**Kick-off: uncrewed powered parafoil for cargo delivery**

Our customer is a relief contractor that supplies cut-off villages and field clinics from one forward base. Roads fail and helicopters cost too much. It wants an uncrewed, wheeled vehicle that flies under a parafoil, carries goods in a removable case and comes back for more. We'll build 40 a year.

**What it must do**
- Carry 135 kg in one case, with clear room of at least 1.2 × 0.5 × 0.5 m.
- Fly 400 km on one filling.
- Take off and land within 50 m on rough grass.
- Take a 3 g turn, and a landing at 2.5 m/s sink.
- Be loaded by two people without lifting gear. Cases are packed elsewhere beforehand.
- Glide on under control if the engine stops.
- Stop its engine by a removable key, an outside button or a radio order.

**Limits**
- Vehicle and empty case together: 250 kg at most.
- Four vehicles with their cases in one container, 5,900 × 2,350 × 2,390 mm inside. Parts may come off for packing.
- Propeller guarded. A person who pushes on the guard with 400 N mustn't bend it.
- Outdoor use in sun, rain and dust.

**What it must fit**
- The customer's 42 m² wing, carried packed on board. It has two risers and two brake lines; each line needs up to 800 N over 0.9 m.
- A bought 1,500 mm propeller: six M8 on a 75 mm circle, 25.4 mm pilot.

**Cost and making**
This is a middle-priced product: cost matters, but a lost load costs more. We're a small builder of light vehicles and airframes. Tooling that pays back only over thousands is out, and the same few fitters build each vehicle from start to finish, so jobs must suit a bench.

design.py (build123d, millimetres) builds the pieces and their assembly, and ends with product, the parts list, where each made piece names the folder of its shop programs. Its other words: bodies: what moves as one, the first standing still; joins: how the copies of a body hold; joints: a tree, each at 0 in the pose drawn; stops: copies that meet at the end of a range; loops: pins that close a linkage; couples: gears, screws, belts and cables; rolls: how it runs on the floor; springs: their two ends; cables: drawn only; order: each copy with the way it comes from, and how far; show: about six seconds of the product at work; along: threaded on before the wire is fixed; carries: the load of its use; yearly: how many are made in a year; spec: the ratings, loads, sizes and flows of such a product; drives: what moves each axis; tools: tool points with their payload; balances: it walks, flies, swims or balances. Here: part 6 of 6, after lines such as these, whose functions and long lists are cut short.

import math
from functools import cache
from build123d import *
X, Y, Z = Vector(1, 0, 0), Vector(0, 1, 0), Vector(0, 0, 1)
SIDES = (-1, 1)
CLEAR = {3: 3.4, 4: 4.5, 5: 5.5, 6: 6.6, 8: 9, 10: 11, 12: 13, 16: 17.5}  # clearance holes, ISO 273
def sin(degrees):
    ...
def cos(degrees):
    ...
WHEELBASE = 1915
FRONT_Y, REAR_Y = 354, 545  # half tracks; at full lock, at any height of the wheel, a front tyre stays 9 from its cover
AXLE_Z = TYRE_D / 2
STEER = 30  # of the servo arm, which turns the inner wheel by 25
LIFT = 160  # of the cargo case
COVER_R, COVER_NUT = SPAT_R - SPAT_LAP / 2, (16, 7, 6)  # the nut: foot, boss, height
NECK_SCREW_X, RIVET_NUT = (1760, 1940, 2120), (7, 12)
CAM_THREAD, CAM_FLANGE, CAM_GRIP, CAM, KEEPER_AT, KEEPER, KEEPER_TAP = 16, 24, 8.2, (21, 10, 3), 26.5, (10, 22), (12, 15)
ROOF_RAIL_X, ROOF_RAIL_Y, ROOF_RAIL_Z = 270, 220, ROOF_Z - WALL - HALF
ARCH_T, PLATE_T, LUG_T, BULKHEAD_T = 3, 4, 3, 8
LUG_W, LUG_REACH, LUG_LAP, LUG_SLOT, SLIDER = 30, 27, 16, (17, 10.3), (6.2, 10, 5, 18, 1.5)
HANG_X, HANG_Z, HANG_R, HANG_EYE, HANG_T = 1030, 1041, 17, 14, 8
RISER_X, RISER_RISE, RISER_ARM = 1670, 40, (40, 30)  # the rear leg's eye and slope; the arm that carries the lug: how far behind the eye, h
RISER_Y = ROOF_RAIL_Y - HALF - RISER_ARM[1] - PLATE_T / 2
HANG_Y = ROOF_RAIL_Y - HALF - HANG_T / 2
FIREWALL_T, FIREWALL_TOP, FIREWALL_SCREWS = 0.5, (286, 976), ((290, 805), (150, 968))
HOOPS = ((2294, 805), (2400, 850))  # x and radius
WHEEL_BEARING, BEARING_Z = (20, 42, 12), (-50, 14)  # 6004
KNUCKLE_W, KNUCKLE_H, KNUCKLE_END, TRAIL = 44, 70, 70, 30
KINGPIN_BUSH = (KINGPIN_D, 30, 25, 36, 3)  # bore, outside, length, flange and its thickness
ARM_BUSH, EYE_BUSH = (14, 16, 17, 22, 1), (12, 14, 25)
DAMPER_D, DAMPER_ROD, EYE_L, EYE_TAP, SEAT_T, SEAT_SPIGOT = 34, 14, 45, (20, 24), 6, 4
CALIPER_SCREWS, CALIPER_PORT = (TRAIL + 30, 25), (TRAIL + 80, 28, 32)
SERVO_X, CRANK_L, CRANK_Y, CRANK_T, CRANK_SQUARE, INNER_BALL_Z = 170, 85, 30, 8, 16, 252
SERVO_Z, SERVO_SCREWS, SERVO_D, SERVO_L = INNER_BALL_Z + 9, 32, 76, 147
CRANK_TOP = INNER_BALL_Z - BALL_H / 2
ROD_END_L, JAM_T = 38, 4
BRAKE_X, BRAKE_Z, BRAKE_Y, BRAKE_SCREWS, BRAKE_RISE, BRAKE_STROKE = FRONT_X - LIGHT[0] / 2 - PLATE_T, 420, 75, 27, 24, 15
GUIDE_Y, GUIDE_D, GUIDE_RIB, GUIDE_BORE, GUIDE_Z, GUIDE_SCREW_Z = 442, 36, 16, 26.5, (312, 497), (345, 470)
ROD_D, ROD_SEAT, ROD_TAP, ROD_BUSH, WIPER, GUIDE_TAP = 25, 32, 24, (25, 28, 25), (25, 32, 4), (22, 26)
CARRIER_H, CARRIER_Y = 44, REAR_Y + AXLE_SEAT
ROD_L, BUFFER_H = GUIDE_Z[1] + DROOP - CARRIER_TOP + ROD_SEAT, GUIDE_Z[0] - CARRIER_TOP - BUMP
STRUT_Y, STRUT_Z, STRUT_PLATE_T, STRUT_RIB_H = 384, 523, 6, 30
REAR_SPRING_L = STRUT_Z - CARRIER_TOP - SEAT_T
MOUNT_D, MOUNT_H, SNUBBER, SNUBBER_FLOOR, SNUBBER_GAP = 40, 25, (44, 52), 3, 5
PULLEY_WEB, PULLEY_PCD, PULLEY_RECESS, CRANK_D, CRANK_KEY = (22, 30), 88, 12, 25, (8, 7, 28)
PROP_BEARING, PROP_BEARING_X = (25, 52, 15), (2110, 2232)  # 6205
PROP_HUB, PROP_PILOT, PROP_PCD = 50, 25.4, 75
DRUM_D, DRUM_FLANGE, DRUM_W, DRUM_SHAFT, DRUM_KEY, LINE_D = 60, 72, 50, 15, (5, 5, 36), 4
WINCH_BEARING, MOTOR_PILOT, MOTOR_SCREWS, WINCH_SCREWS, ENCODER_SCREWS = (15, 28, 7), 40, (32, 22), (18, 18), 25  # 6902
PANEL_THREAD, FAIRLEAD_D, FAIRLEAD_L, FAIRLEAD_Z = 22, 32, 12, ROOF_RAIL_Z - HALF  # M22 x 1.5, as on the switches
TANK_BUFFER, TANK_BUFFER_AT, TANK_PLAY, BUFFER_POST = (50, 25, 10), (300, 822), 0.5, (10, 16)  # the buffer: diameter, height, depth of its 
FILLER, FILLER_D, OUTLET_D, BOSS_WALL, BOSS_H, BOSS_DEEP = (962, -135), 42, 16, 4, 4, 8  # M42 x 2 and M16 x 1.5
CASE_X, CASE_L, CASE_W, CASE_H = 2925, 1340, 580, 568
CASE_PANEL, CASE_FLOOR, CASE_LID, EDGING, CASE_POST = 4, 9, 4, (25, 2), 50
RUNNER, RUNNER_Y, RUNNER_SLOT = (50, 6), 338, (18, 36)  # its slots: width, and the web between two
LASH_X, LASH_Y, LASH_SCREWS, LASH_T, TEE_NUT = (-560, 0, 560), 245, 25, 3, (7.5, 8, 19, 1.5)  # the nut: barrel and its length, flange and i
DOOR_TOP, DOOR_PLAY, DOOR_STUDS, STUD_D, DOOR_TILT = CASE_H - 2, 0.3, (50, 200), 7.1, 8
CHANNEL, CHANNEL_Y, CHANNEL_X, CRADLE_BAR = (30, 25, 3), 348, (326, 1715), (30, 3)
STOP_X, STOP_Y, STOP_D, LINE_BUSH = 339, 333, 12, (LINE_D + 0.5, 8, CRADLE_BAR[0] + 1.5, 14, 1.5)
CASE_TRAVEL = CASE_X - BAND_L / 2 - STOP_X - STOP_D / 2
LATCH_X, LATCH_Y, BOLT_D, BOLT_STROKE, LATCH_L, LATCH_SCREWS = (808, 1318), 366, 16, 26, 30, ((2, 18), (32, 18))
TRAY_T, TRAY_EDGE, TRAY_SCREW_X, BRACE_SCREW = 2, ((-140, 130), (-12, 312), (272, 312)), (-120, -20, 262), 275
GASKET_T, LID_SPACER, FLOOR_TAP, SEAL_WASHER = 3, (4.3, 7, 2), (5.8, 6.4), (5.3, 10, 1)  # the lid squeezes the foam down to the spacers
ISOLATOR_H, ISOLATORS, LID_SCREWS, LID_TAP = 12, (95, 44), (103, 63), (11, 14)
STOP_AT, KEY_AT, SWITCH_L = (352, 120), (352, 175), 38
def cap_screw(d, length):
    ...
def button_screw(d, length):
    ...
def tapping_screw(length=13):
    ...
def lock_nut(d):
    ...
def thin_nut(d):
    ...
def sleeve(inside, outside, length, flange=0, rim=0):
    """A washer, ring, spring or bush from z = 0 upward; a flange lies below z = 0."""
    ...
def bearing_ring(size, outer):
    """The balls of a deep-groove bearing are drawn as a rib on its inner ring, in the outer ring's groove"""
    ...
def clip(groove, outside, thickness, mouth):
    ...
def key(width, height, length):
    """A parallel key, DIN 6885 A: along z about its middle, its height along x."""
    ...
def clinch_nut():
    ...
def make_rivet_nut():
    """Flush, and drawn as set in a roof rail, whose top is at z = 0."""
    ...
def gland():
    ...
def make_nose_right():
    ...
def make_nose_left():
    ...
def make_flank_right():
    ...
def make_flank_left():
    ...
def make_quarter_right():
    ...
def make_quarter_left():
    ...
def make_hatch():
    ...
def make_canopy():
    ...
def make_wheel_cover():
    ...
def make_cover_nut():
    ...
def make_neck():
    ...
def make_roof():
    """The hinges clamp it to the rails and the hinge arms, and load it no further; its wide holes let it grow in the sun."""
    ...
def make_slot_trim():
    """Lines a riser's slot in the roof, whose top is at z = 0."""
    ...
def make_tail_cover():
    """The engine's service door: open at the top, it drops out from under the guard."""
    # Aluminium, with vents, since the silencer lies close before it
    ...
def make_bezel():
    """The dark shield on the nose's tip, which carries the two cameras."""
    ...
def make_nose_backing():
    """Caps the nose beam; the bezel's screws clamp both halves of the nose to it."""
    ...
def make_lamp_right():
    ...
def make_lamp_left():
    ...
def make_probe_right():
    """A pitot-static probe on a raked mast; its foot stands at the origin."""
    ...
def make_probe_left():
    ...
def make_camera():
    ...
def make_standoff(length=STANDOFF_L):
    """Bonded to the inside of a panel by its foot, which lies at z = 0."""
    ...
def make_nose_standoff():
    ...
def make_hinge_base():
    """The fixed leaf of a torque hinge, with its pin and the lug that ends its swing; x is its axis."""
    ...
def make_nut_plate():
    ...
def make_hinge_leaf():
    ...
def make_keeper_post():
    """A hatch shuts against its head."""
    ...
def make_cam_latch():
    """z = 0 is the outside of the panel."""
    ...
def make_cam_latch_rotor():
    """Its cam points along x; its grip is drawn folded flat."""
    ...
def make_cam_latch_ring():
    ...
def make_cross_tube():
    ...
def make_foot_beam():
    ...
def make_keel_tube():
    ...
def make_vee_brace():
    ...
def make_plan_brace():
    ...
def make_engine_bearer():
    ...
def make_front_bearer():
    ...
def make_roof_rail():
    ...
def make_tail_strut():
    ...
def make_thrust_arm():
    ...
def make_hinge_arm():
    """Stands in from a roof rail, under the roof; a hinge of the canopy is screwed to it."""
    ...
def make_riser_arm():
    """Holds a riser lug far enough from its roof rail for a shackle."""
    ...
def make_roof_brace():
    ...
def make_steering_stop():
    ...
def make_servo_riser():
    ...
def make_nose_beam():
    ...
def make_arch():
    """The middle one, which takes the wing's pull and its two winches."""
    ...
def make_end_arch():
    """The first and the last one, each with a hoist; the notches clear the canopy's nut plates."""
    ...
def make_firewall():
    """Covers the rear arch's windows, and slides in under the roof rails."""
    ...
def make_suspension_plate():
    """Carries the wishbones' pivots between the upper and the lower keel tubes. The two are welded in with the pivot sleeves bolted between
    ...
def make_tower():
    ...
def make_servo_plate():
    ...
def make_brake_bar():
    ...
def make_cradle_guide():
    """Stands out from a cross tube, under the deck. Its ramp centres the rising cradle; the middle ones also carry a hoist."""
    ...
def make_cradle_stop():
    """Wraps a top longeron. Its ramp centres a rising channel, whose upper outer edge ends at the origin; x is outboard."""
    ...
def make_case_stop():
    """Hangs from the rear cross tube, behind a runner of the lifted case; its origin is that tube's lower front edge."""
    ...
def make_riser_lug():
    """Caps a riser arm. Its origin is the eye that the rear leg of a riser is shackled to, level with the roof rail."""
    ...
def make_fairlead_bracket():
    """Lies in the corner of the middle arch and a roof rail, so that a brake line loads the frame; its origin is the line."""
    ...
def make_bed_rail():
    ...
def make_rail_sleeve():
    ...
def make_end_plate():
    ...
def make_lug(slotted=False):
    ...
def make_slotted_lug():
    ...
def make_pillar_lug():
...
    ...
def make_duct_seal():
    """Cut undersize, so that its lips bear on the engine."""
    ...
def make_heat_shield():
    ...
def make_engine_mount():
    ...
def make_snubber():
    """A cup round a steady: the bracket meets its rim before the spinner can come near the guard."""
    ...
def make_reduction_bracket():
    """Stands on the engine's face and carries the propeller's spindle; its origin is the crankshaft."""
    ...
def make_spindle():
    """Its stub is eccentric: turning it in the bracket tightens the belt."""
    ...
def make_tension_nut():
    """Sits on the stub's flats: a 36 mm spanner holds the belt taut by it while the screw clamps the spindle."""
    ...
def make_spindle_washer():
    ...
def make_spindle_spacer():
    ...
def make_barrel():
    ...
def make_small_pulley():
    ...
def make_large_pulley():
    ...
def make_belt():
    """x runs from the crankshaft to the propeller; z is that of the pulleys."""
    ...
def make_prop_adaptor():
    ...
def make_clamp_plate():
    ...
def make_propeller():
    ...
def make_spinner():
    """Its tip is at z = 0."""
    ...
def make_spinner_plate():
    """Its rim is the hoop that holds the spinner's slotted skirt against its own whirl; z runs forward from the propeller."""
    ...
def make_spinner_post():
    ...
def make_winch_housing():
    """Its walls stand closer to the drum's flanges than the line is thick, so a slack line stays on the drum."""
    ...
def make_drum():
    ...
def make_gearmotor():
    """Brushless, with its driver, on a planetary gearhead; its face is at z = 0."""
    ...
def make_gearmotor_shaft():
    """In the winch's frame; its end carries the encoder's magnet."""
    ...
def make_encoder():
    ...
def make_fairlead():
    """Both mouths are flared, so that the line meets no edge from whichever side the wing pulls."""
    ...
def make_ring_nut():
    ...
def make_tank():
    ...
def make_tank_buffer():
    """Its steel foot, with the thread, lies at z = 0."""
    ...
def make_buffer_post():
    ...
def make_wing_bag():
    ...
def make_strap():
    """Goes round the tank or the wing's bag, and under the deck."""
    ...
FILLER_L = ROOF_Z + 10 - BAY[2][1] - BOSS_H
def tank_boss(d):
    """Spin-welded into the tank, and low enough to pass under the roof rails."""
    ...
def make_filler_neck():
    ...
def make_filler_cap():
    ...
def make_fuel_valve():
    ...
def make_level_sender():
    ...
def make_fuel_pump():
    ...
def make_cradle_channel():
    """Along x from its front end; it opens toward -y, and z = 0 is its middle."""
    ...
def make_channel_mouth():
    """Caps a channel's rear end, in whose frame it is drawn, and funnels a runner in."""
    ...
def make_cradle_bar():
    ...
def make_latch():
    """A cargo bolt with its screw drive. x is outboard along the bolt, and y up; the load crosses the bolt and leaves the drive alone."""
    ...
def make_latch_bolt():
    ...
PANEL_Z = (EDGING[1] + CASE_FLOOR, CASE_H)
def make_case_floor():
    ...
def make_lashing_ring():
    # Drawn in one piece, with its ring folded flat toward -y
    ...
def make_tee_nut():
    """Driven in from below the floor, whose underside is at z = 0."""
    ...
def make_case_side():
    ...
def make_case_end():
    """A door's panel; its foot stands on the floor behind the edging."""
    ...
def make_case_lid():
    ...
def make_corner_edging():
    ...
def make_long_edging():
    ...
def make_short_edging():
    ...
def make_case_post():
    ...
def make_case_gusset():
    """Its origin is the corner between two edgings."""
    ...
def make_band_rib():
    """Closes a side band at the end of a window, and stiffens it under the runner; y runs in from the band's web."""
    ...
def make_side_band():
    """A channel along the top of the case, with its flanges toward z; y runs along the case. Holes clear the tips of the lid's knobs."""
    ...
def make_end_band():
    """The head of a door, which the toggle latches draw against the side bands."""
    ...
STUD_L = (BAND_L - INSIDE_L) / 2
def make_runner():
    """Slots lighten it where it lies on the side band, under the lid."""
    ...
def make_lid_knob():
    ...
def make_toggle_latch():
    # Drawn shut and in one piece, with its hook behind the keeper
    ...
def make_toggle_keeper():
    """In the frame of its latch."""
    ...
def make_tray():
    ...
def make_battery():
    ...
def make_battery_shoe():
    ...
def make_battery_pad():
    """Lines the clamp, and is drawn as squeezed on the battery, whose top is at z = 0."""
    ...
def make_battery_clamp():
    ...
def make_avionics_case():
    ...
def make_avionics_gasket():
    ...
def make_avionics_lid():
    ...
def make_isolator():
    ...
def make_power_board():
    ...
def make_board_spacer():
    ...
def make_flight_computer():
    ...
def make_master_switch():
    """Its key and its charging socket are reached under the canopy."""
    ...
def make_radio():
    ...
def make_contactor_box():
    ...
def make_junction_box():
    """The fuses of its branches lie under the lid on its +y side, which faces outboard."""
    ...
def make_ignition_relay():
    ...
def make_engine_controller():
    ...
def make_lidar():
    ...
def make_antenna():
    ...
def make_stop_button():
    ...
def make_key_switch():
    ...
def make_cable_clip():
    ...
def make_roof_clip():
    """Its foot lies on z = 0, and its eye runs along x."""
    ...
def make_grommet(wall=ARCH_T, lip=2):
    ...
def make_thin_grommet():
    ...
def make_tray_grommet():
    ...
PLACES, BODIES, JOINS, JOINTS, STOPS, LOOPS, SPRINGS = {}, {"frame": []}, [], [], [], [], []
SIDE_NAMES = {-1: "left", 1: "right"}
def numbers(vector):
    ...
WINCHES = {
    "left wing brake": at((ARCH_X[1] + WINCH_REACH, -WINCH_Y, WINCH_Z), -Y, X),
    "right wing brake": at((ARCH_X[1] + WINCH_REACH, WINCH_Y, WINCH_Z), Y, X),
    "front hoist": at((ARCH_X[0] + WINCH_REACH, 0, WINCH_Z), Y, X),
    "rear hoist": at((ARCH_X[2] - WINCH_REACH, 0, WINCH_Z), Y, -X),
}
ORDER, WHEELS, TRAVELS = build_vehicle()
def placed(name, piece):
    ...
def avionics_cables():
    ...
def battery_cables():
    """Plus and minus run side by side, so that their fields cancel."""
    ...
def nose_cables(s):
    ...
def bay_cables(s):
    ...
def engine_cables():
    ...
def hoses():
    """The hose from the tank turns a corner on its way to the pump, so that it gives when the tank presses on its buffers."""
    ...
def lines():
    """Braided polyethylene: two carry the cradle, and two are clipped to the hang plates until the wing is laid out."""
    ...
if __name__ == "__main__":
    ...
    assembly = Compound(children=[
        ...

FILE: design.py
        *placed("Lug", make_lug()),  # Lug
        *placed("Slotted lug", make_slotted_lug()),  # Slotted lug
        *placed("Pillar lug", make_pillar_lug()),  # Pillar lug
        *placed("Latch lug", make_latch_lug()),  # Latch lug
        *placed("Cross tube", make_cross_tube()),  # Cross tube
        *placed("Engine bearer", make_engine_bearer()),  # Engine bearer
        *placed("Front bearer", make_front_bearer()),  # Front bearer
        *placed("Foot beam", make_foot_beam()),  # Foot beam
        *placed("Vee brace", make_vee_brace()),  # Vee brace
        *placed("Brake bar", make_brake_bar()),  # Brake bar
        *placed("Servo plate", make_servo_plate()),  # Servo plate
        *placed("Servo riser", make_servo_riser()),  # Servo riser
        *placed("Nose beam", make_nose_beam()),  # Nose beam
        *placed("Keel tube", make_keel_tube()),  # Keel tube
        *placed("Steering stop", make_steering_stop()),  # Steering stop
        *placed("Plan brace", make_plan_brace()),  # Plan brace
        *placed("Suspension plate", make_suspension_plate()),  # Suspension plate
        *placed("Tower", make_tower()),  # Tower
        *placed("Bed rail", make_bed_rail()),  # Bed rail
        *placed("Cradle guide", make_cradle_guide()),  # Cradle guide
        *placed("Cradle stop", make_cradle_stop()),  # Cradle stop
        *placed("Case stop", make_case_stop()),  # Case stop
        *placed("Riser lug", make_riser_lug()),  # Riser lug
        *placed("Fairlead bracket", make_fairlead_bracket()),  # Fairlead bracket
        *placed("Arch", make_arch()),  # Arch
        *placed("End arch", make_end_arch()),  # End arch
        *placed("Roof rail", make_roof_rail()),  # Roof rail
        *placed("Tail strut", make_tail_strut()),  # Tail strut
        *placed("Rail sleeve", make_rail_sleeve()),  # Rail sleeve
        *placed("Thrust arm", make_thrust_arm()),  # Thrust arm
        *placed("Hinge arm", make_hinge_arm()),  # Hinge arm
        *placed("Riser arm", make_riser_arm()),  # Riser arm
        *placed("Roof brace", make_roof_brace()),  # Roof brace
        *placed("End plate", make_end_plate()),  # End plate
        *placed("Wishbone", make_wishbone()),  # Wishbone
        *placed("Wishbone bush", sleeve(*ARM_BUSH)),  # Wishbone bush
        *placed("Pivot sleeve", make_pivot_sleeve()),  # Pivot sleeve
        *placed("E-clip", clip(9, 18.5, 1.1, 7.6)),  # E-clip
        *placed("Front damper", make_front_damper()),  # Front damper
        *placed("Front damper rod", make_front_damper_rod()),  # Front damper rod
        *placed("Front spring", make_front_spring()),  # Front spring
        *placed("Spring seat", make_spring_seat()),  # Spring seat
        *placed("Damper eye", make_damper_eye()),  # Damper eye
        *placed("Eye bush", sleeve(*EYE_BUSH)),  # Eye bush
        *placed("Short pin", make_short_pin()),  # Short pin
        *placed("Knuckle", make_knuckle()),  # Knuckle
        *placed("Kingpin bush", sleeve(*KINGPIN_BUSH)),  # Kingpin bush
        *placed("Kingpin", make_kingpin()),  # Kingpin
        *placed("Circlip", clip(23.9, 29, 1.2, 4)),  # Circlip
        *placed("Axle", make_axle()),  # Axle
        *placed("End washer", make_end_washer()),  # End washer
        *placed("Hub", make_hub()),  # Hub
        *placed("Wheel bearing inner", bearing_ring(WHEEL_BEARING, False)),  # Wheel bearing inner
        *placed("Wheel bearing outer", bearing_ring(WHEEL_BEARING, True)),  # Wheel bearing outer
        *placed("Hub spacer", make_hub_spacer()),  # Hub spacer
        *placed("Brake disc", make_brake_disc()),  # Brake disc
        *placed("Tyre", make_tyre()),  # Tyre
        *placed("Rim half", make_rim_half()),  # Rim half
        *placed("Valve stem", make_valve_stem()),  # Valve stem
        *placed("Axle washer", make_axle_washer()),  # Axle washer
        *placed("Caliper", make_caliper()),  # Caliper
        *placed("Steering servo", make_steering_servo()),  # Steering servo
        *placed("Steering servo shaft", make_steering_servo_shaft()),  # Steering servo shaft
        *placed("Steering crank", make_steering_crank()),  # Steering crank
        *placed("Track rod", make_track_rod()),  # Track rod
        *placed("Rod end", make_rod_end()),  # Rod end
        *placed("Rod end ball", make_rod_end_ball()),  # Rod end ball
        *placed("Master cylinder", make_master_cylinder()),  # Master cylinder
        *placed("Brake actuator", make_brake_actuator()),  # Brake actuator
        *placed("Brake actuator rod", make_brake_actuator_rod()),  # Brake actuator rod
        *placed("Rear damper", make_rear_damper()),  # Rear damper
        *placed("Rear damper rod", make_rear_damper_rod()),  # Rear damper rod
        *placed("Rear spring", make_rear_spring()),  # Rear spring
        *placed("Deck", make_deck()),  # Deck
        *placed("Rear deck", make_rear_deck()),  # Rear deck
        *placed("Firewall", make_firewall()),  # Firewall
        *placed("Grommet", make_grommet()),  # Grommet
        *placed("Thin grommet", make_thin_grommet()),  # Thin grommet
        *placed("Winch housing", make_winch_housing()),  # Winch housing
        *placed("Winch bearing inner", bearing_ring(WINCH_BEARING, False)),  # Winch bearing inner
        *placed("Winch bearing outer", bearing_ring(WINCH_BEARING, True)),  # Winch bearing outer
        *placed("Drum", make_drum()),  # Drum
        *placed("Winch motor", make_gearmotor()),  # Winch motor
        *placed("Winch motor shaft", make_gearmotor_shaft()),  # Winch motor shaft
        *placed("Drum key", key(*DRUM_KEY)),  # Drum key
        *placed("Encoder", make_encoder()),  # Encoder
        *placed("Hoist motor", make_gearmotor()),  # Hoist motor
        *placed("Hoist motor shaft", make_gearmotor_shaft()),  # Hoist motor shaft
        *placed("Hang plate", make_hang_plate()),  # Hang plate
        *placed("Tank", make_tank()),  # Tank
        *placed("Tank buffer", make_tank_buffer()),  # Tank buffer
        *placed("Buffer post", make_buffer_post()),  # Buffer post
        *placed("Filler boss", tank_boss(FILLER_D)),  # Filler boss
        *placed("Tank boss", tank_boss(OUTLET_D)),  # Tank boss
        *placed("Level sender", make_level_sender()),  # Level sender
        *placed("Filler neck", make_filler_neck()),  # Filler neck
        *placed("Fuel valve", make_fuel_valve()),  # Fuel valve
        *placed("Fuel pump", make_fuel_pump()),  # Fuel pump
        *placed("Wing bag", make_wing_bag()),  # Wing bag
        *placed("Strap", make_strap()),  # Strap
        *placed("Junction box", make_junction_box()),  # Junction box
        *placed("Cable clip", make_cable_clip()),  # Cable clip
        *placed("Roof clip", make_roof_clip()),  # Roof clip
        *placed("Engine controller", make_engine_controller()),  # Engine controller
        *placed("Ignition relay", make_ignition_relay()),  # Ignition relay
        *placed("Latch", make_latch()),  # Latch
        *placed("Latch bolt", make_latch_bolt()),  # Latch bolt
        *placed("Engine", make_engine()),  # Engine
        *placed("Crankshaft", make_crankshaft()),  # Crankshaft
        *placed("Engine mount", make_engine_mount()),  # Engine mount
        *placed("Exhaust", make_exhaust()),  # Exhaust
        *placed("Throttle body", make_throttle_body()),  # Throttle body
        *placed("Throttle plate", make_throttle_plate()),  # Throttle plate
        *placed("Air box", make_air_box()),  # Air box
        *placed("Air duct", make_air_duct()),  # Air duct
        *placed("Duct seal", make_duct_seal()),  # Duct seal
        *placed("Heat shield", make_heat_shield()),  # Heat shield
        *placed("Snubber", make_snubber()),  # Snubber
        *placed("Reduction bracket", make_reduction_bracket()),  # Reduction bracket
        *placed("Spindle", make_spindle()),  # Spindle
        *placed("Spindle washer", make_spindle_washer()),  # Spindle washer
        *placed("Barrel", make_barrel()),  # Barrel
        *placed("Prop bearing inner", bearing_ring(PROP_BEARING, False)),  # Prop bearing inner
        *placed("Prop bearing outer", bearing_ring(PROP_BEARING, True)),  # Prop bearing outer
        *placed("Spindle spacer", make_spindle_spacer()),  # Spindle spacer
        *placed("Large pulley", make_large_pulley()),  # Large pulley
        *placed("Crank key", key(*CRANK_KEY)),  # Crank key
        *placed("Small pulley", make_small_pulley()),  # Small pulley
        *placed("Belt", make_belt()),  # Belt
        *placed("Bulkhead", make_bulkhead()),  # Bulkhead
        *placed("Tray", make_tray()),  # Tray
        *placed("Tray grommet", make_tray_grommet()),  # Tray grommet
        *placed("Isolator", make_isolator()),  # Isolator
        *placed("Avionics case", make_avionics_case()),  # Avionics case
        *placed("Sealing washer", sleeve(*SEAL_WASHER)),  # Sealing washer
        *placed("Gland", gland()),  # Gland
        *placed("Board spacer", make_board_spacer()),  # Board spacer
        *placed("Power board", make_power_board()),  # Power board
        *placed("Flight computer", make_flight_computer()),  # Flight computer
        *placed("Avionics gasket", make_avionics_gasket()),  # Avionics gasket
        *placed("Lid spacer", sleeve(*LID_SPACER)),  # Lid spacer
        *placed("Avionics lid", make_avionics_lid()),  # Avionics lid
        *placed("Battery shoe", make_battery_shoe()),  # Battery shoe
        *placed("Battery", make_battery()),  # Battery
        *placed("Battery clamp", make_battery_clamp()),  # Battery clamp
        *placed("Battery pad", make_battery_pad()),  # Battery pad
        *placed("Contactor box", make_contactor_box()),  # Contactor box
        *placed("Master switch", make_master_switch()),  # Master switch
        *placed("Radio", make_radio()),  # Radio
        *placed("GNSS antenna", make_antenna()),  # GNSS antenna
        *placed("Satcom antenna", make_antenna()),  # Satcom antenna
        *placed("Lidar", make_lidar()),  # Lidar
        *placed("Nose left", make_nose_left()),  # Nose left
        *placed("Nose standoff", make_nose_standoff()),  # Nose standoff
        *placed("Lamp left", make_lamp_left()),  # Lamp left
        *placed("Wheel cover", make_wheel_cover()),  # Wheel cover
        *placed("Cover nut", make_cover_nut()),  # Cover nut
        *placed("Nose right", make_nose_right()),  # Nose right
        *placed("Lamp right", make_lamp_right()),  # Lamp right
        *placed("Flank left", make_flank_left()),  # Flank left
        *placed("Standoff", make_standoff()),  # Standoff
        *placed("Slider", sleeve(*SLIDER)),  # Slider
        *placed("Probe left", make_probe_left()),  # Probe left
        *placed("Flank right", make_flank_right()),  # Flank right
        *placed("Probe right", make_probe_right()),  # Probe right
        *placed("Quarter left", make_quarter_left()),  # Quarter left
        *placed("Quarter right", make_quarter_right()),  # Quarter right
        *placed("Bezel", make_bezel()),  # Bezel
        *placed("Nose backing", make_nose_backing()),  # Nose backing
        *placed("Camera", make_camera()),  # Camera
        *placed("Neck", make_neck()),  # Neck
        *placed("Rivet nut", make_rivet_nut()),  # Rivet nut

        *placed("Tail cover", make_tail_cover()),  # Tail cover
        *placed("Roof", make_roof()),  # Roof
        *placed("Slot trim", make_slot_trim()),  # Slot trim
        *placed("Fairlead", make_fairlead()),  # Fairlead
        *placed("Fairlead nut", make_ring_nut()),  # Fairlead nut
        *placed("Stop button", make_stop_button()),  # Stop button
        *placed("Key switch", make_key_switch()),  # Key switch
        *placed("Nut plate", make_nut_plate()),  # Nut plate
        *placed("Filler cap", make_filler_cap()),  # Filler cap
        *placed("Hatch", make_hatch()),  # Hatch
        *placed("Keeper post", make_keeper_post()),  # Keeper post
        *placed("Cam latch", make_cam_latch()),  # Cam latch
        *placed("Cam latch rotor", make_cam_latch_rotor()),  # Cam latch rotor
        *placed("Cam latch ring", make_cam_latch_ring()),  # Cam latch ring
        *placed("Hinge base", make_hinge_base()),  # Hinge base
        *placed("Hinge leaf", make_hinge_leaf()),  # Hinge leaf
        *placed("Canopy", make_canopy()),  # Canopy
        *placed("Carrier", make_carrier()),  # Carrier
        *placed("Leg rod", make_leg_rod()),  # Leg rod
        *placed("Buffer", sleeve(ROD_D - 0.7, GUIDE_D, BUFFER_H)),  # Buffer
        *placed("Guide", make_guide()),  # Guide
        *placed("Guide bush", sleeve(*ROD_BUSH)),  # Guide bush
        *placed("Wiper", sleeve(*WIPER)),  # Wiper
        *placed("Rod washer", make_rod_washer()),  # Rod washer
        *placed("Leg cover", make_leg_cover()),  # Leg cover
        *placed("Guard ring", make_guard_ring()),  # Guard ring
        *placed("Stay", make_stay()),  # Stay
        *placed("Rung", make_rung()),  # Rung
        *placed("Front hoop", make_front_hoop()),  # Front hoop
        *placed("Hoop spacer", make_hoop_spacer()),  # Hoop spacer
        *placed("Rear hoop", make_rear_hoop()),  # Rear hoop
        *placed("Prop adaptor", make_prop_adaptor()),  # Prop adaptor
        *placed("Spinner plate", make_spinner_plate()),  # Spinner plate
        *placed("Propeller", make_propeller()),  # Propeller
        *placed("Clamp plate", make_clamp_plate()),  # Clamp plate
        *placed("Spinner post", make_spinner_post()),  # Spinner post
        *placed("Spinner", make_spinner()),  # Spinner
        *placed("Cradle channel", make_cradle_channel()),  # Cradle channel
        *placed("Cradle bar", make_cradle_bar()),  # Cradle bar
        *placed("Channel mouth", make_channel_mouth()),  # Channel mouth
        *placed("Line bush", sleeve(*LINE_BUSH)),  # Line bush
        *placed("Stop spacer", sleeve(CLEAR[6], STOP_D, CHANNEL[0] - 2 * CHANNEL[2])),  # Stop spacer
        *placed("Long edging", make_long_edging()),  # Long edging
        *placed("Short edging", make_short_edging()),  # Short edging
        *placed("Corner edging", make_corner_edging()),  # Corner edging
        *placed("Case post", make_case_post()),  # Case post
        *placed("Case gusset", make_case_gusset()),  # Case gusset
        *placed("Side band", make_side_band()),  # Side band
        *placed("Band rib", make_band_rib()),  # Band rib
        *placed("Runner", make_runner()),  # Runner
        *placed("End band", make_end_band()),  # End band
        *placed("Case floor", make_case_floor()),  # Case floor
        *placed("Tee nut", make_tee_nut()),  # Tee nut
        *placed("Lashing ring", make_lashing_ring()),  # Lashing ring
        *placed("Case side", make_case_side()),  # Case side
        *placed("Case end", make_case_end()),  # Case end
        *placed("Toggle latch", make_toggle_latch()),  # Toggle latch
        *placed("Toggle keeper", make_toggle_keeper()),  # Toggle keeper
        *placed("Door stud", sleeve(5, STUD_D, STUD_L)),  # Door stud
        *placed("Case lid", make_case_lid()),  # Case lid
        *placed("Lid knob", make_lid_knob()),  # Lid knob
        *placed("Cap screw M10x25, thread lock", cap_screw(10, 25)),  # Cap screw M10x25, thread lock
        *placed("Button screw M5x12, thread lock", button_screw(5, 12)),  # Button screw M5x12, thread lock
        *placed("Cap screw M6x14, thread lock", cap_screw(6, 14)),  # Cap screw M6x14, thread lock
        *placed("Lock nut M16", lock_nut(16)),  # Lock nut M16
        *placed("Cap screw M6x55, thread lock", cap_screw(6, 55)),  # Cap screw M6x55, thread lock
        *placed("Cap screw M6x20", cap_screw(6, 20)),  # Cap screw M6x20
        *placed("Lock nut M6", lock_nut(6)),  # Lock nut M6
        *placed("Cap screw M10x20, thread lock", cap_screw(10, 20)),  # Cap screw M10x20, thread lock
        *placed("Thin nut M8", thin_nut(8)),  # Thin nut M8
        *placed("Cap screw M8x35, thread lock", cap_screw(8, 35)),  # Cap screw M8x35, thread lock
        *placed("Lock nut M12", lock_nut(12)),  # Lock nut M12
        *placed("Button screw M5x12", button_screw(5, 12)),  # Button screw M5x12
        *placed("Lock nut M5", lock_nut(5)),  # Lock nut M5
        *placed("Cap screw M5x16, thread lock", cap_screw(5, 16)),  # Cap screw M5x16, thread lock
        *placed("Cap screw M4x12, thread lock", cap_screw(4, 12)),  # Cap screw M4x12, thread lock
        *placed("Cap screw M6x12, thread lock", cap_screw(6, 12)),  # Cap screw M6x12, thread lock
        *placed("Cap screw M8x45", cap_screw(8, 45)),  # Cap screw M8x45
        *placed("Lock nut M8", lock_nut(8)),  # Lock nut M8
        *placed("Cap screw M5x12", cap_screw(5, 12)),  # Cap screw M5x12
        *placed("Cap screw M8x25, thread lock", cap_screw(8, 25)),  # Cap screw M8x25, thread lock
        *placed("Cap screw M6x20, thread lock", cap_screw(6, 20)),  # Cap screw M6x20, thread lock
        *placed("Cap screw M8x40, thread lock", cap_screw(8, 40)),  # Cap screw M8x40, thread lock
        *placed("Tension nut", make_tension_nut()),  # Tension nut
        *placed("Cap screw M12x20, thread lock", cap_screw(12, 20)),  # Cap screw M12x20, thread lock
        *placed("Cap screw M12x25, thread lock", cap_screw(12, 25)),  # Cap screw M12x25, thread lock
        *placed("Clinch nut", clinch_nut()),  # Clinch nut
        *placed("Button screw M5x14, thread lock", button_screw(5, 14)),  # Button screw M5x14, thread lock
        *placed("Cap screw M3x12, nylon patch", cap_screw(3, 12)),  # Cap screw M3x12, nylon patch
        *placed("Cap screw M3x8, nylon patch", cap_screw(3, 8)),  # Cap screw M3x8, nylon patch
        *placed("Button screw M5x10, thread lock", button_screw(5, 10)),  # Button screw M5x10, thread lock
        *placed("Cap screw M5x10, thread lock", cap_screw(5, 10)),  # Cap screw M5x10, thread lock
        *placed("Cap screw M5x10, nylon patch", cap_screw(5, 10)),  # Cap screw M5x10, nylon patch
        *placed("Tapping screw", tapping_screw()),  # Tapping screw
        *placed("Long tapping screw", tapping_screw(16)),  # Long tapping screw
        *placed("Cap screw M4x8, thread lock", cap_screw(4, 8)),  # Cap screw M4x8, thread lock
        *placed("Ring nut", make_ring_nut()),  # Ring nut
        *placed("Button screw M4x10, nylon patch", button_screw(4, 10)),  # Button screw M4x10, nylon patch
        *placed("Cap screw M10x30, thread lock", cap_screw(10, 30)),  # Cap screw M10x30, thread lock
        *placed("Cap screw M8x16, thread lock", cap_screw(8, 16)),  # Cap screw M8x16, thread lock
        *placed("Cap screw M8x80, thread lock", cap_screw(8, 80)),  # Cap screw M8x80, thread lock
        *placed("Button screw M8x12, thread lock", button_screw(8, 12)),  # Button screw M8x12, thread lock
        *placed("Cap screw M6x40", cap_screw(6, 40)),  # Cap screw M6x40
        *placed("Cap screw M6x16", cap_screw(6, 16)),  # Cap screw M6x16
        *placed("Cap screw M6x45", cap_screw(6, 45)),  # Cap screw M6x45
        *placed("Cap screw M10x160", cap_screw(10, 160)),  # Cap screw M10x160
        *placed("Cap screw M5x12, thread lock", cap_screw(5, 12)),  # Cap screw M5x12, thread lock
        *placed("Cap screw M8x14, thread lock", cap_screw(8, 14)),  # Cap screw M8x14, thread lock
        *placed("Cap screw M8x55, thread lock", cap_screw(8, 55)),  # Cap screw M8x55, thread lock
        *placed("Cap screw M16x20, thread lock", cap_screw(16, 20)),  # Cap screw M16x20, thread lock
        *placed("Cap screw M16x30, thread lock", cap_screw(16, 30)),  # Cap screw M16x30, thread lock
        *placed("Button screw M8x60, thread lock", button_screw(8, 60)),  # Button screw M8x60, thread lock
        *placed("Button screw M5x14, nylon patch", button_screw(5, 14)),  # Button screw M5x14, nylon patch
        *placed("Lock nut M10", lock_nut(10)),  # Lock nut M10
        *placed("Cap screw M8x12, thread lock", cap_screw(8, 12)),  # Cap screw M8x12, thread lock
        *placed("Cap screw M8x100, thread lock", cap_screw(8, 100)),  # Cap screw M8x100, thread lock
        *placed("Button screw M6x12, thread lock", button_screw(6, 12)),  # Button screw M6x12, thread lock
    ])


# ---------------------------------------------------------------- the product
PALE, BLUE, NAVY, OLIVE, TAN = "#c8cbe4", "#1a2350", "#2a3045", "#5c564a", "#b8a67c"
S355, AL, AL7075, AL5052, STAINLESS = "structural steel S355", "aluminium 6061-T6", "aluminium 7075-T6", "aluminium 5052-H32", "stainless steel 304"


def made(material, finish, *names):
    return {name: {"folder": name.lower().replace(" ", "_"), "material": material, "finish": finish} for name in names}


def bought(what, grams, finish="black plastic", material="ABS", *threads, **words):
    return {"bought": what, "grams": grams, "finish": finish, "material": material, **({"threads": list(threads)} if threads else {}), **words}


PITCHES = {4: 0.7, 5: 0.8, 6: 1, 8: 1.25, 10: 1.5, 12: 1.75, 16: 1.5, 22: 1.5, 42: 2}


def thread(d, start, way, length, male=False):
    return {"male": male, "d": d, "pitch": PITCHES[d], "from": numbers(start), "to": numbers(Vector(start) + way * length)}


def sealed_bearing(name, size, *grams):
    """The two rings of a ball bearing that is greased for life."""
    return {f"{name} bearing {ring}": bought(f"sealed ball bearing {size}", mass, "steel", "bearing steel 100Cr6") for ring, mass in zip(("inner", "outer"), grams)}


def standard(name):
    kind, size = name.split(",")[0].rsplit(" ", 1)
    return {"bought": {"Cap screw": "ISO4762", "Button screw": "ISO7380", "Lock nut": "ISO7040", "Thin nut": "ISO4035"}[kind] + f" {size}"}


ENGINE = "petrol motor, two-stroke boxer engine 33 kW at 6300 rpm, fan-cooled, injected, with speed pickup, starter and regulated 24 V 900 W generator"
THROTTLE = "throttle body 38 mm with 24 V servo 2 N m, position sensor and injector"
WINCH_MOTOR = "brushless servo motor 24 V 600 W with 20:1 gearhead, 28 N m, with encoder and CAN driver"
HOIST_MOTOR = "brushless servo motor 24 V 600 W with 40:1 gearhead, 52 N m, with encoder, CAN driver and 2 N m holding brake"
SERVO = "sealed rotary servo actuator 24 V 200 W, 160:1, 80 N m, with overload slip clutch, absolute encoder and CAN driver"
BRAKE_ACTUATOR = "self-locking linear actuator 24 V 30 W, 900 N, 15 mm stroke, with potentiometer and CAN driver"
LATCH = "cargo bolt 16 mm, 5 kN in shear, with 24 V 12 W linear actuator 300 N, 26 mm stroke, end switches and CAN driver"
DAMPERS = "gas damper, eye to stud, 105 mm stroke, with spring collar and end stops", "gas damper, stud to stud, 150 mm stroke"
ROD_END, HINGE = "rod end M8, female, high misalignment", "torque hinge 50 x 56, 3 N m, stainless, with stop"
CAM_LATCH = "quarter-turn cam latch M16 with fold-flat grip and spring detent"
DARK_METAL, BRIGHT = ("dark grey paint", AL), ("chrome", "steel C45")

PIECES = {
    **made("ASA", f"{PALE} plastic", "Nose right", "Nose left", "Flank right", "Flank left", "Roof"),
    **made("PC V0", f"{PALE} plastic", "Quarter right", "Quarter left", "Neck"),
    **made("ASA", f"{BLUE} plastic", "Canopy", "Hatch"),
    **made("ASA", "#4a4a48 plastic", "Wheel cover"),
    **made("PA12", "#23283a plastic", "Bezel", "Nose backing", "Channel mouth"),
    **made("HDPE", "#e6e2d4 plastic", "Tank"),
    **made("silicone", "red rubber", "Duct seal"),
    **made(S355, "#33363c paint", "Longeron", "Front post", "Leg post", "Leg tie", "Diagonal", "Knee brace", "Cross tube", "Foot beam", "Keel tube", "Vee brace", "Plan brace", "Post sleeve", "Rail sleeve"),
    **made(S355, "#33363c paint", "Engine bearer", "Roof rail", "Tail strut", "Arch", "Suspension plate", "Tower", "Servo plate", "Brake bar", "Strut plate", "Bed rail", "End plate", "Lug", "Latch lug"),
    **made(S355, "#33363c paint", "Thrust arm", "Roof brace", "Steering stop", "Strut rib", "Cradle guide", "Front bearer", "Servo riser", "Nose beam"),
    **made(S355, "#33363c paint", "Slotted lug", "Pillar lug", "Case stop", "Riser lug", "Fairlead bracket", "End arch", "Cradle stop", "Hinge arm", "Riser arm"),
    **made(S355, "steel", "Hub spacer", "Spindle spacer"),
    **made(S355, "black paint", "Hang plate"),
    **made(S355, "zinc steel", "Steering crank", "Nut plate", "Tension nut"),
    **made("alloy steel 42CrMo4", "zinc steel", "Axle", "Kingpin", "Short pin", "Spindle", "Track rod"),
    **made("steel C45", "zinc steel", "Axle washer", "End washer", "Rod washer", "Spindle washer", "Damper eye"),
    **made("alloy steel 42CrMo4", "chrome", "Leg rod", "Pivot sleeve"),
    **made("spring steel", "black paint", "Front spring", "Rear spring"),
    **made(STAINLESS, STAINLESS, "Firewall"),
    **made("stainless steel 420", "stainless steel 420", "Brake disc"),
    **made(AL, f"{NAVY} paint", "Guard ring", "Stay", "Rung", "Hoop spacer", "Front hoop", "Rear hoop"),
    **made(AL, "black anodised aluminium", "Hub", "Clamp plate", "Prop adaptor", "Winch housing", "Drum", "Avionics case"),
    **made(AL, "aluminium", "Buffer post", "Spinner post", "Spring seat", "Standoff", "Nose standoff", "Keeper post", "Snubber", "Cradle channel", "Cradle bar"),
    **made("aluminium 6063-T6", "#77746c anodised aluminium", "Guide"),
    **made(AL7075, "black anodised aluminium", "Knuckle", "Wishbone", "Carrier", "Reduction bracket", "Barrel", "Small pulley", "Large pulley", "Bulkhead"),
    **made(AL5052, "#303030 paint", "Rim half"),
    **made(AL5052, f"{PALE} paint", "Leg cover", "Tail cover", "Spinner"),
    **made(AL5052, "aluminium", "Deck", "Rear deck", "Tray", "Battery shoe", "Battery clamp", "Avionics lid", "Air duct", "Heat shield", "Spinner plate"),
    **made(AL, f"{TAN} paint", "Long edging", "Corner edging", "Runner"),
    **made(AL, "#2b2422 paint", "Short edging"),
    **made(AL5052, f"{TAN} paint", "Side band", "Case post", "Case gusset"),
    **made(AL5052, "#2b2422 paint", "End band", "Band rib"),
    **made("plywood", f"{OLIVE} paint", "Case side", "Case floor"),
    **made("plywood", "#2b2422 paint", "Case end", "Case lid"),
    **made("foam", "black rubber", "Avionics gasket"),
    **made("FR4", "green", "Power board"),
    **{name: standard(name) for name in PLACES if " screw M" in name or " nut M" in name},
    "Tapping screw": {"bought": "TAPPING 4.2x13"},
    "E-clip": {"bought": "DIN6799 9"},
    "Clinch nut": {"bought": "CLINCH M5"},
    "Gland": {"bought": "GLAND M16"},
    "Long tapping screw": {"bought": "TAPPING 4.2x16"},
    "Door stud": {"bought": f"STANDOFF M5x{STUD_L:g}"},
    "Sealing washer": {"bought": "NYLON M5"},
    **sealed_bearing("Wheel", "6004-2RS", 24, 45),
    **sealed_bearing("Prop", "6205-2RS C3", 42, 86),
    **sealed_bearing("Winch", "6902-2RS", 6, 10),
    "Circlip": bought("circlip DIN 471 25 x 1.2", 2, "blackened steel", "spring steel", flexible=True),
    "Drum key": bought("parallel key DIN 6885 A 5 x 5 x 36", 7, "steel", "steel C45"),
    "Crank key": bought("parallel key DIN 6885 A 8 x 7 x 28", 12, "steel", "steel C45"),
    # The bushes are sold oversize, to press into an H7 seat; they are drawn as fitted
    "Wishbone bush": bought("flanged plain bush 14 x 16 x 17, PTFE-lined", 8, "bronze", "phosphor bronze"),
    "Eye bush": bought("plain bush 12 x 14 x 25, PTFE-lined", 8, "bronze", "phosphor bronze"),
    "Kingpin bush": bought("flanged bronze bush 25 x 30 x 25", 50, "bronze", "phosphor bronze"),
    "Guide bush": bought("plain bush 25 x 28 x 25, PTFE-lined", 24, "bronze", "phosphor bronze"),
    "Wiper": bought("double-lip wiper ring 25 x 32 x 4", 2, "black rubber", "rubber NBR"),
    "Buffer": bought("rubber buffer ring 25 x 36 x 10", 7, "black rubber", "rubber NR"),
    "Line bush": bought("flanged nylon bush 4.5 x 8 x 31.5", 1, "black plastic", "PA6"),
    "Stop spacer": bought("spacer 6.6 x 12 x 24", 5, "aluminium", AL),
    "Battery pad": bought("self-adhesive foam strip 40 x 3", 3, "black rubber", "foam"),
    "Lid spacer": bought("spacer 4.3 x 7 x 2", 0.4, "stainless steel", STAINLESS),
    "Cable clip": bought("screw-down twin cable clip for 14 and 4 mm", 3, "black plastic", "PA6"),
    "Roof clip": bought("bond-on cable clip with snap latch, for 4 to 8 mm", 2, "black plastic", "PA6"),
    "Valve stem": bought("angled valve TR87 of the inner tube", 15, "brass", "brass C360"),
    "Board spacer": bought("spacer 3.2 x 6 x 6", 1, "brass", "brass C360"),
    "Tyre": bought("ribbed tyre 13 x 4.00-6, 4 ply, with tube", 1600, "black rubber", "rubber"),
    "Front damper": bought(DAMPERS[0], 480, *DARK_METAL),
    "Front damper rod": bought(DAMPERS[0], 220, *BRIGHT, thread(12, Z * (FRONT_ROD_END + 26), -Z, 22, True)),
    "Rear damper": bought(DAMPERS[1], 430, *DARK_METAL, thread(12, -Z * (STRUT_PLATE_T + 18), Z, 20, True)),
    "Rear damper rod": bought(DAMPERS[1], 290, *BRIGHT, thread(12, Z * (REAR_SPRING_L + SEAT_T + CARRIER_H + 18), -Z, 24, True)),
    "Caliper": bought("hydraulic brake caliper, two 25 mm pistons", 260, *DARK_METAL, *[thread(6, (CALIPER_SCREWS[0], KNUCKLE_W / 2, s * CALIPER_SCREWS[1]), Y, 11) for s in SIDES]),
    "Master cylinder": bought("brake master cylinder 12.7 mm with reservoir", 240, *DARK_METAL),
    "Brake actuator": bought(BRAKE_ACTUATOR, 520, *DARK_METAL),
    "Brake actuator rod": bought(BRAKE_ACTUATOR, 90, *BRIGHT),
    "Steering servo": bought(SERVO, 2000, *DARK_METAL),
    "Steering servo shaft": bought(SERVO, 180, *BRIGHT, thread(10, Z * (CRANK_TOP - SERVO_Z - CRANK_T + 0.5), Z, 21)),
    "Rod end": bought(ROD_END, 42, "zinc steel", "steel C45", thread(8, Z * ROD_END_L, -Z, 18)),
    "Rod end ball": bought(ROD_END, 35, *BRIGHT),
    "Engine": bought(
        ENGINE, 25500, "aluminium", "aluminium A356",
        *[thread(8, tap, Z, 22) for tap in ENGINE_TAPS + PORT_TAPS], *[thread(6, tap, -Z, 16) for tap in INTAKE_TAPS], *[thread(8, tap, -X, 22) for tap in FACE_TAPS],
    ),
    "Crankshaft": bought(ENGINE, 300, "steel", "alloy steel 42CrMo4", thread(12, Z * (CRANK_SEAT[1] - 1), -Z, 26)),
    "Exhaust": bought("two-into-one exhaust with silencer", 3600, "stainless steel", STAINLESS),
    "Throttle body": bought(THROTTLE, 630, *DARK_METAL),
    "Throttle plate": bought(THROTTLE, 35, "brass", "brass C360"),
    "Air box": bought("air box with foam filter, snorkel and hose clip 44 mm", 220, "black plastic", "PA6-GF30"),
    "Engine mount": bought("fail-safe rubber mount 40 x 25, M8 stud and M8 socket, 60 Shore A", 85, "black rubber", "rubber CR", thread(8, Z * (MOUNT_H + 16), -Z, 16, True), thread(8, (0, 0, 0), Z, 12)),
    "Isolator": bought("rubber mount 20 x 12, M5 stud and M5 socket", 10, "black rubber", "rubber NR", thread(5, Z * (ISOLATOR_H + 7), -Z, 7, True), thread(5, (0, 0, 0), Z, 6.8)),
    "Belt": bought("ribbed belt 14 PK 1010", 270, "black rubber", "rubber EPDM", flexible=True),
    "Propeller": bought("two-blade carbon pusher propeller 1500 mm, six M8 on 75", 2300, "#141418 plastic", "PA6-GF30"),
    "Winch motor": bought(WINCH_MOTOR, 1900, *DARK_METAL),
    "Winch motor shaft": bought(WINCH_MOTOR, 130, *BRIGHT),
    "Hoist motor": bought(HOIST_MOTOR, 2100, *DARK_METAL),
    "Hoist motor shaft": bought(HOIST_MOTOR, 130, *BRIGHT),
    "Encoder": bought("multi-turn absolute magnetic encoder, CAN, 24 V", 70, *DARK_METAL),
    "Latch": bought(LATCH, 300, *DARK_METAL),
    "Latch bolt": bought(LATCH, 80, "zinc steel", "alloy steel 42CrMo4"),
    "Fairlead": bought("flared deck ring 8 mm for running lines, M22 x 1.5, polished and hard-anodised", 60, "black anodised aluminium", AL, thread(PANEL_THREAD, -Z * FAIRLEAD_L, Z, FAIRLEAD_L, True)),
    "Fairlead nut": bought("lock nut M22 x 1.5, thin", 4, "aluminium", AL, thread(PANEL_THREAD, (0, 0, 0), Z, 6)),
    # Only the packed wing is drawn; in flight its risers are shackled to the hang plates and the riser lugs
    "Wing bag": bought("ram-air parafoil 42 m2 with lines and two-leg risers, packed in its bag", 11000, "#20242c cloth", "fabric"),
    "Strap": bought("lashing strap 25 mm with cam buckle", 70, "black cloth", "fabric", flexible=True),
    **{name: bought(f"spin-weld tank boss M{d}", grams, "black plastic", "HDPE", thread(d, Z * BOSS_H, -Z, BOSS_H + BOSS_DEEP)) for name, d, grams in (("Filler boss", FILLER_D, 10), ("Tank boss", OUTLET_D, 4))},
    "Filler neck": bought("screw-in fuel filler neck M42 with FKM seal", 35, "black plastic", "HDPE", thread(FILLER_D, Z * FILLER_L, -Z, 12, True), thread(FILLER_D, -Z * 10, Z, 10, True)),
    "Level sender": bought("capacitive fuel level sender M16 with FKM seal, 24 V, CAN", 90, "aluminium", AL, thread(OUTLET_D, -Z * 10, Z, 10, True)),
    "Filler cap": bought("vented fuel cap M42", 25, "black plastic", "HDPE", thread(42, -Z * 9, Z, 9)),
    "Fuel valve": bought("screw-in tank outlet M16 with FKM seal, flexible pickup, strainer and shut-off valve", 60, "brass", "brass C360", thread(OUTLET_D, -Z * 10, Z, 10, True)),
    "Fuel pump": bought("fuel pump 24 V 40 W, 3 bar, with filter and regulator", 450, *DARK_METAL),
    "Battery": bought("high-rate LiFePO4 battery 12.8 V 20 Ah for series use, 100 A continuous, 200 A for 10 s, 40 A charge, with protection and thermistor", 2900),
    "Master switch": bought("two-pole battery master switch 24 V 200 A with removable key and fused charging socket", 300),
    "Contactor box": bought("contactor box 24 V 100 A with a main contactor, a latching one with 5 s off-delay, fuses and current sensor", 670, *DARK_METAL),
    "Radio": bought("line-of-sight radio modem 24 V 8 W with antenna, two USB camera inputs and video encoder", 170, *DARK_METAL),
    "Flight computer": bought("flight computer 5 V 5 W with inertial unit, barometer, CAN and logger", 130, *DARK_METAL),
    "Engine controller": bought("engine control unit 24 V with ignition, pump and throttle drivers", 300, *DARK_METAL),
    "Ignition relay": bought("sealed relay box 24 V 20 A, normally open, 320 ohm coil, two keyed sockets", 60),
    "Junction box": bought("sealed junction box, six keyed sockets, 24 V 70 A and CAN, with a blade fuse for each branch", 135),
    "GNSS antenna": bought("GNSS receiver with antenna and compass, CAN, 24 V", 60),
    "Satcom antenna": bought("satellite modem with antenna 5 V 3.5 W", 120),
    "Lidar": bought("laser altimeter 24 V 2 W, 100 m", 60, *DARK_METAL),
    "Camera": bought("bullet camera 19 mm, USB, 5 V 1 W", 25),
    "Stop button": bought("emergency stop button 22 mm, one break and one make contact", 35, "red plastic", "PA6", thread(PANEL_THREAD, -Z * SWITCH_L, Z, SWITCH_L, True)),
    "Key switch": bought("key switch 22 mm with removable safety key", 45, "black plastic", "PA6", thread(PANEL_THREAD, -Z * SWITCH_L, Z, SWITCH_L, True)),
    "Ring nut": bought("panel nut M22 x 1.5", 2, "black plastic", "PA6", thread(PANEL_THREAD, (0, 0, 0), Z, 6)),
    **{f"Lamp {side}": bought(f"potted LED light strip 24 V 5 W, {side} hand", 40, "white plastic", "PC") for side in SIDE_NAMES.values()},
    **{f"Probe {side}": bought(f"pitot-static probe with pressure sensor, CAN, {side} hand", 45, "black anodised aluminium", AL) for side in SIDE_NAMES.values()},
    "Hinge base": bought(HINGE, 22, f"{BLUE} paint", STAINLESS),
    "Hinge leaf": bought(HINGE, 18, f"{BLUE} paint", STAINLESS),
    "Cam latch": bought(CAM_LATCH, 14, f"{BLUE} paint", STAINLESS, thread(CAM_THREAD, Z * 4, -Z, 6, True)),
    "Cam latch rotor": bought(CAM_LATCH, 12, f"{BLUE} paint", STAINLESS),
    "Cam latch ring": bought("trim ring nut M16 x 1.5", 6, f"{BLUE} paint", STAINLESS, thread(CAM_THREAD, (0, 0, 0), Z, 4)),
    "Cover nut": bought("bonding nut M4 with 16 mm foot", 3, "stainless steel", STAINLESS, thread(4, (0, 0, 0), Z, COVER_NUT[2])),
    "Rivet nut": bought("flush blind rivet nut M5", 2, "zinc steel", "mild steel S235", thread(5, (0, 0, 0), -Z, RIVET_NUT[1])),
    "Slider": bought("shoulder washer 6.2 x 10 x 18", 4, "stainless steel", STAINLESS),
    "Toggle latch": bought("toggle latch 115 mm", 90, "black paint", "steel DC01"),
    "Toggle keeper": bought("keeper for toggle latch 115 mm", 18, "black paint", "steel DC01"),
    "Lashing ring": bought("folding lashing ring on a two-hole plate, 4 kN", 50, "zinc steel", "steel DC01"),
    "Tee nut": bought("pronged tee nut M6 x 8", 5, "zinc steel", "steel DC01", thread(6, Z * TEE_NUT[1], -Z, TEE_NUT[1] + TEE_NUT[3])),
    "Tank buffer": bought("rubber buffer 50 x 25 with M8 socket, 60 Shore A", 80, "black rubber", "rubber NBR", thread(8, (0, 0, 0), Z, TANK_BUFFER[2])),
    "Slot trim": bought("self-adhesive rubber edge trim 6.5 x 4, 240 long", 4, "black rubber", "rubber EPDM"),
    "Lid knob": bought("knob screw M6 x 10", 10, "black plastic", "PA6", thread(6, -Z * (CASE_LID + RUNNER[1]), Z, 9, True)),
    **{name: bought(f"grommet 25 mm for {wall} mm sheet", 3, "black rubber", "rubber EPDM") for name, wall in (("Grommet", ARCH_T), ("Tray grommet", TRAY_T), ("Thin grommet", FIREWALL_T))},
}

LATCHES = [j["name"] for j in JOINTS if j["name"].endswith("latch")]
BRAKES, HOISTS = list(WINCHES)[:2], list(WINCHES)[2:]
HATCHES = [j["name"] for j in JOINTS if j["name"].endswith("hatch")]
CATCHES = [j["name"] for j in JOINTS if j["name"].endswith("catch")]

product = {
    "name": "STM powered parafoil cargo drone",
    "yearly": 40,
    "pieces": PIECES,
    "bodies": BODIES,
    "joins": JOINS,
    "joints": JOINTS,
    "stops": STOPS,
    "loops": LOOPS,
    "springs": SPRINGS,
    "couples": [
        {"follows": "crankshaft", "drive": "propeller", "between": ["Small pulley-1", "Large pulley-1"], "belt": "Belt-1"},
        {"follows": "cargo lift", "drive": "front hoist", "ratio": -LIFT / TRAVELS["front hoist"], "drum": "Drum-3"},
    ],
    "drives": [
        {"joint": "propeller", "by": ["Engine-1", "Crankshaft-1"], "rated": 105, "peak": 118, "speed": 15900},
        {"joint": "throttle", "by": ["Throttle body-1", "Throttle plate-1"], "rated": 1, "peak": 2, "speed": 160},
        {"joint": "steering", "by": ["Steering servo-1", "Steering servo shaft-1"], "rated": 80, "peak": 130, "speed": 60},
        {"joint": "wheel brake", "by": ["Brake actuator-1", "Brake actuator rod-1"], "rated": 600, "peak": 900, "speed": 20},
        *[{"joint": name, "by": [f"Winch motor-{k}", f"Winch motor shaft-{k}"], "rated": 26, "peak": 40, "speed": 1000} for k, name in enumerate(BRAKES, 1)],
        *[{"joint": name, "by": [f"Hoist motor-{k}", f"Hoist motor shaft-{k}"], "rated": 52, "peak": 80, "speed": 300, "brake": True} for k, name in enumerate(HOISTS, 1)],
        *[{"joint": name, "by": [f"Latch-{k}", f"Latch bolt-{k}"], "rated": 200, "peak": 300, "speed": 20, "brake": True} for k, name in enumerate(LATCHES, 1)],
    ],
    "tools": [{"on": "Case floor-1", "at": [CASE_X, 0, PANEL_Z[0]], "payload_kg": 135}],
    "carries": [{"on": ["Case floor-1"], "newtons": 1325}],
    "balances": True,  # it flies under its wing; on the ground it stands on its wheels
    "rolls": {"along": [-1, 0, 0], "wheels": WHEELS},
    # Battery rail: two high-rate 12.8 V 20 Ah batteries in series, 25.6 V, by 16 mm2 leads through the master switch to the contactor box and its 100 A fuse.
    #   They give 100 A for good; a start takes 69 A, and a flare with the engine off 61 A. With the master switch off nothing draws current; its socket charges them.
    # Charge core: the generator's 35 A, at 28.4 V, come forward in the right trunk (6 mm2, 40 A fuse) to the battery's side of the main contactor, and to nothing else.
    #   At most 26 A of them go into the batteries, which take 40.
    # Two trunks run aft through the junction boxes, one each side. Each holds, in thin-wall wire, the main feed and the return (10 mm2, 70 A fuse),
    #   the control feed (6 mm2, 40 A fuse), the sensor feed (1 mm2, 5 A fuse), CAN, and the stop loop. Each is drawn as one round cable
    # Every branch has its own fuse in its junction box: 30 A for a winch or hoist motor (2.5 mm2), 15 A for the steering servo and 10 A for the
    #   ignition relay (1.5 mm2), and 3 A for a latch, the brake actuator, a lamp, the radio or a sensor (0.5 mm2). The power board's lead has 3 A in the contactor box.
    # Main feed, behind the main contactor: starter (60 A), two hoist motors with their brakes (25 A each), four cargo latches (0.5 A each), and,
    #   through the ignition relay alone, the engine controller with ignition, injector, throttle and fuel pump (7 A). The engine has no magneto.
    # Control feed, behind the latching contactor, which a broken wire doesn't drop, so that it glides down under control:
    #   two wing brake motors (25 A each), steering servo (9 A), brake actuator (1.5 A).
    # Sensor feed: four drum encoders, lidar, GNSS receiver, fuel level sender, two probes, two lamps, and the radio with its two cameras (2 A in all).
    #   Each motor has its driver built in and takes its orders over CAN; the encoders and sensors answer on it.
    # 5 V rail: 1.8 A from the power board, for the flight computer and, through it, the satellite modem.
    # Stop loop, on a fuse of its own: key switch and stop button in series feed the power board's relay, which the flight computer can drop too, also on
    #   an order by radio. That relay feeds the main contactor's coil and, by a run core in the left trunk, the ignition relay's. Both are open at rest,
    #   so key, button, radio or a broken wire each take spark and fuel from the engine twice over, whatever the generator gives.
    #   The stop button's make contact trips the latching contactor 5 s later; in that time the flight computer, which senses the open loop,
    #   steers straight and applies the wheel brake, whose screw then holds it on.
    "cables": [*avionics_cables(), *battery_cables(), *[c for s in SIDES for c in nose_cables(s) + bay_cables(s)], *engine_cables(), *hoses(), *lines()],
    "order": ORDER,
    "show": [
        {"move": dict.fromkeys(CATCHES, 90), "seconds": 0.2},
        {"move": {"loading": CASE_TRAVEL, **dict.fromkeys(HATCHES, 80), "canopy": 60}, "seconds": 1.4},
        {"move": {**{name: TRAVELS[name] for name in HOISTS}, **dict.fromkeys(HATCHES, 0), "canopy": 0}, "seconds": 0.9},
        {"move": {**dict.fromkeys(LATCHES, BOLT_STROKE), **dict.fromkeys(CATCHES, 0), "steering": STEER, "wheel brake": BRAKE_STROKE}, "seconds": 0.6},
        {"light": True, "move": {"steering": -STEER, "throttle": 30, "propeller": 540}, "seconds": 0.7},
        {"move": {"steering": 0, "wheel brake": 0, "throttle": 80, "propeller": 1980, "roll": 1200}, "seconds": 1.5},
        {"move": {**{name: TRAVELS[name] for name in BRAKES}, "propeller": 2700, "roll": 1800}, "seconds": 1},
    ],
    "spec": {
        "grams": 195000,
        "size": [None, 2 * HOOPS[1][1], 2000],
        "volts": 25.6,
        "mates": [["Prop adaptor-1", f"PCD {PROP_PCD}"]],
        # In a steep turn the wing pulls with 3 g on 390 kg; a riser's rear leg takes up to 2000 N; the propeller's thrust is 1100 N; a firm landing puts 3 g on a rear wheel.
        "loads": [
            *[{"on": f"Hang plate-{k}", "newtons": 5750, "way": [0, 0, 1], "at": [HANG_X, s * HANG_Y, HANG_Z]} for k, s in enumerate(SIDES, 1)],
            *[{"on": f"Riser lug-{k}", "newtons": 2000, "way": numbers((-cos(RISER_RISE), 0, sin(RISER_RISE))), "at": [RISER_X, s * RISER_Y, ROOF_RAIL_Z]} for k, s in enumerate(SIDES, 1)],
            {"on": "Propeller-1", "newtons": 1100, "way": [-1, 0, 0]},
            {"on": "Axle-3", "newtons": 3300, "way": [0, 0, 1], "at": [WHEELBASE, -REAR_Y, AXLE_Z]},
        ],
        "use": "vehicle, outdoor",
    },
}
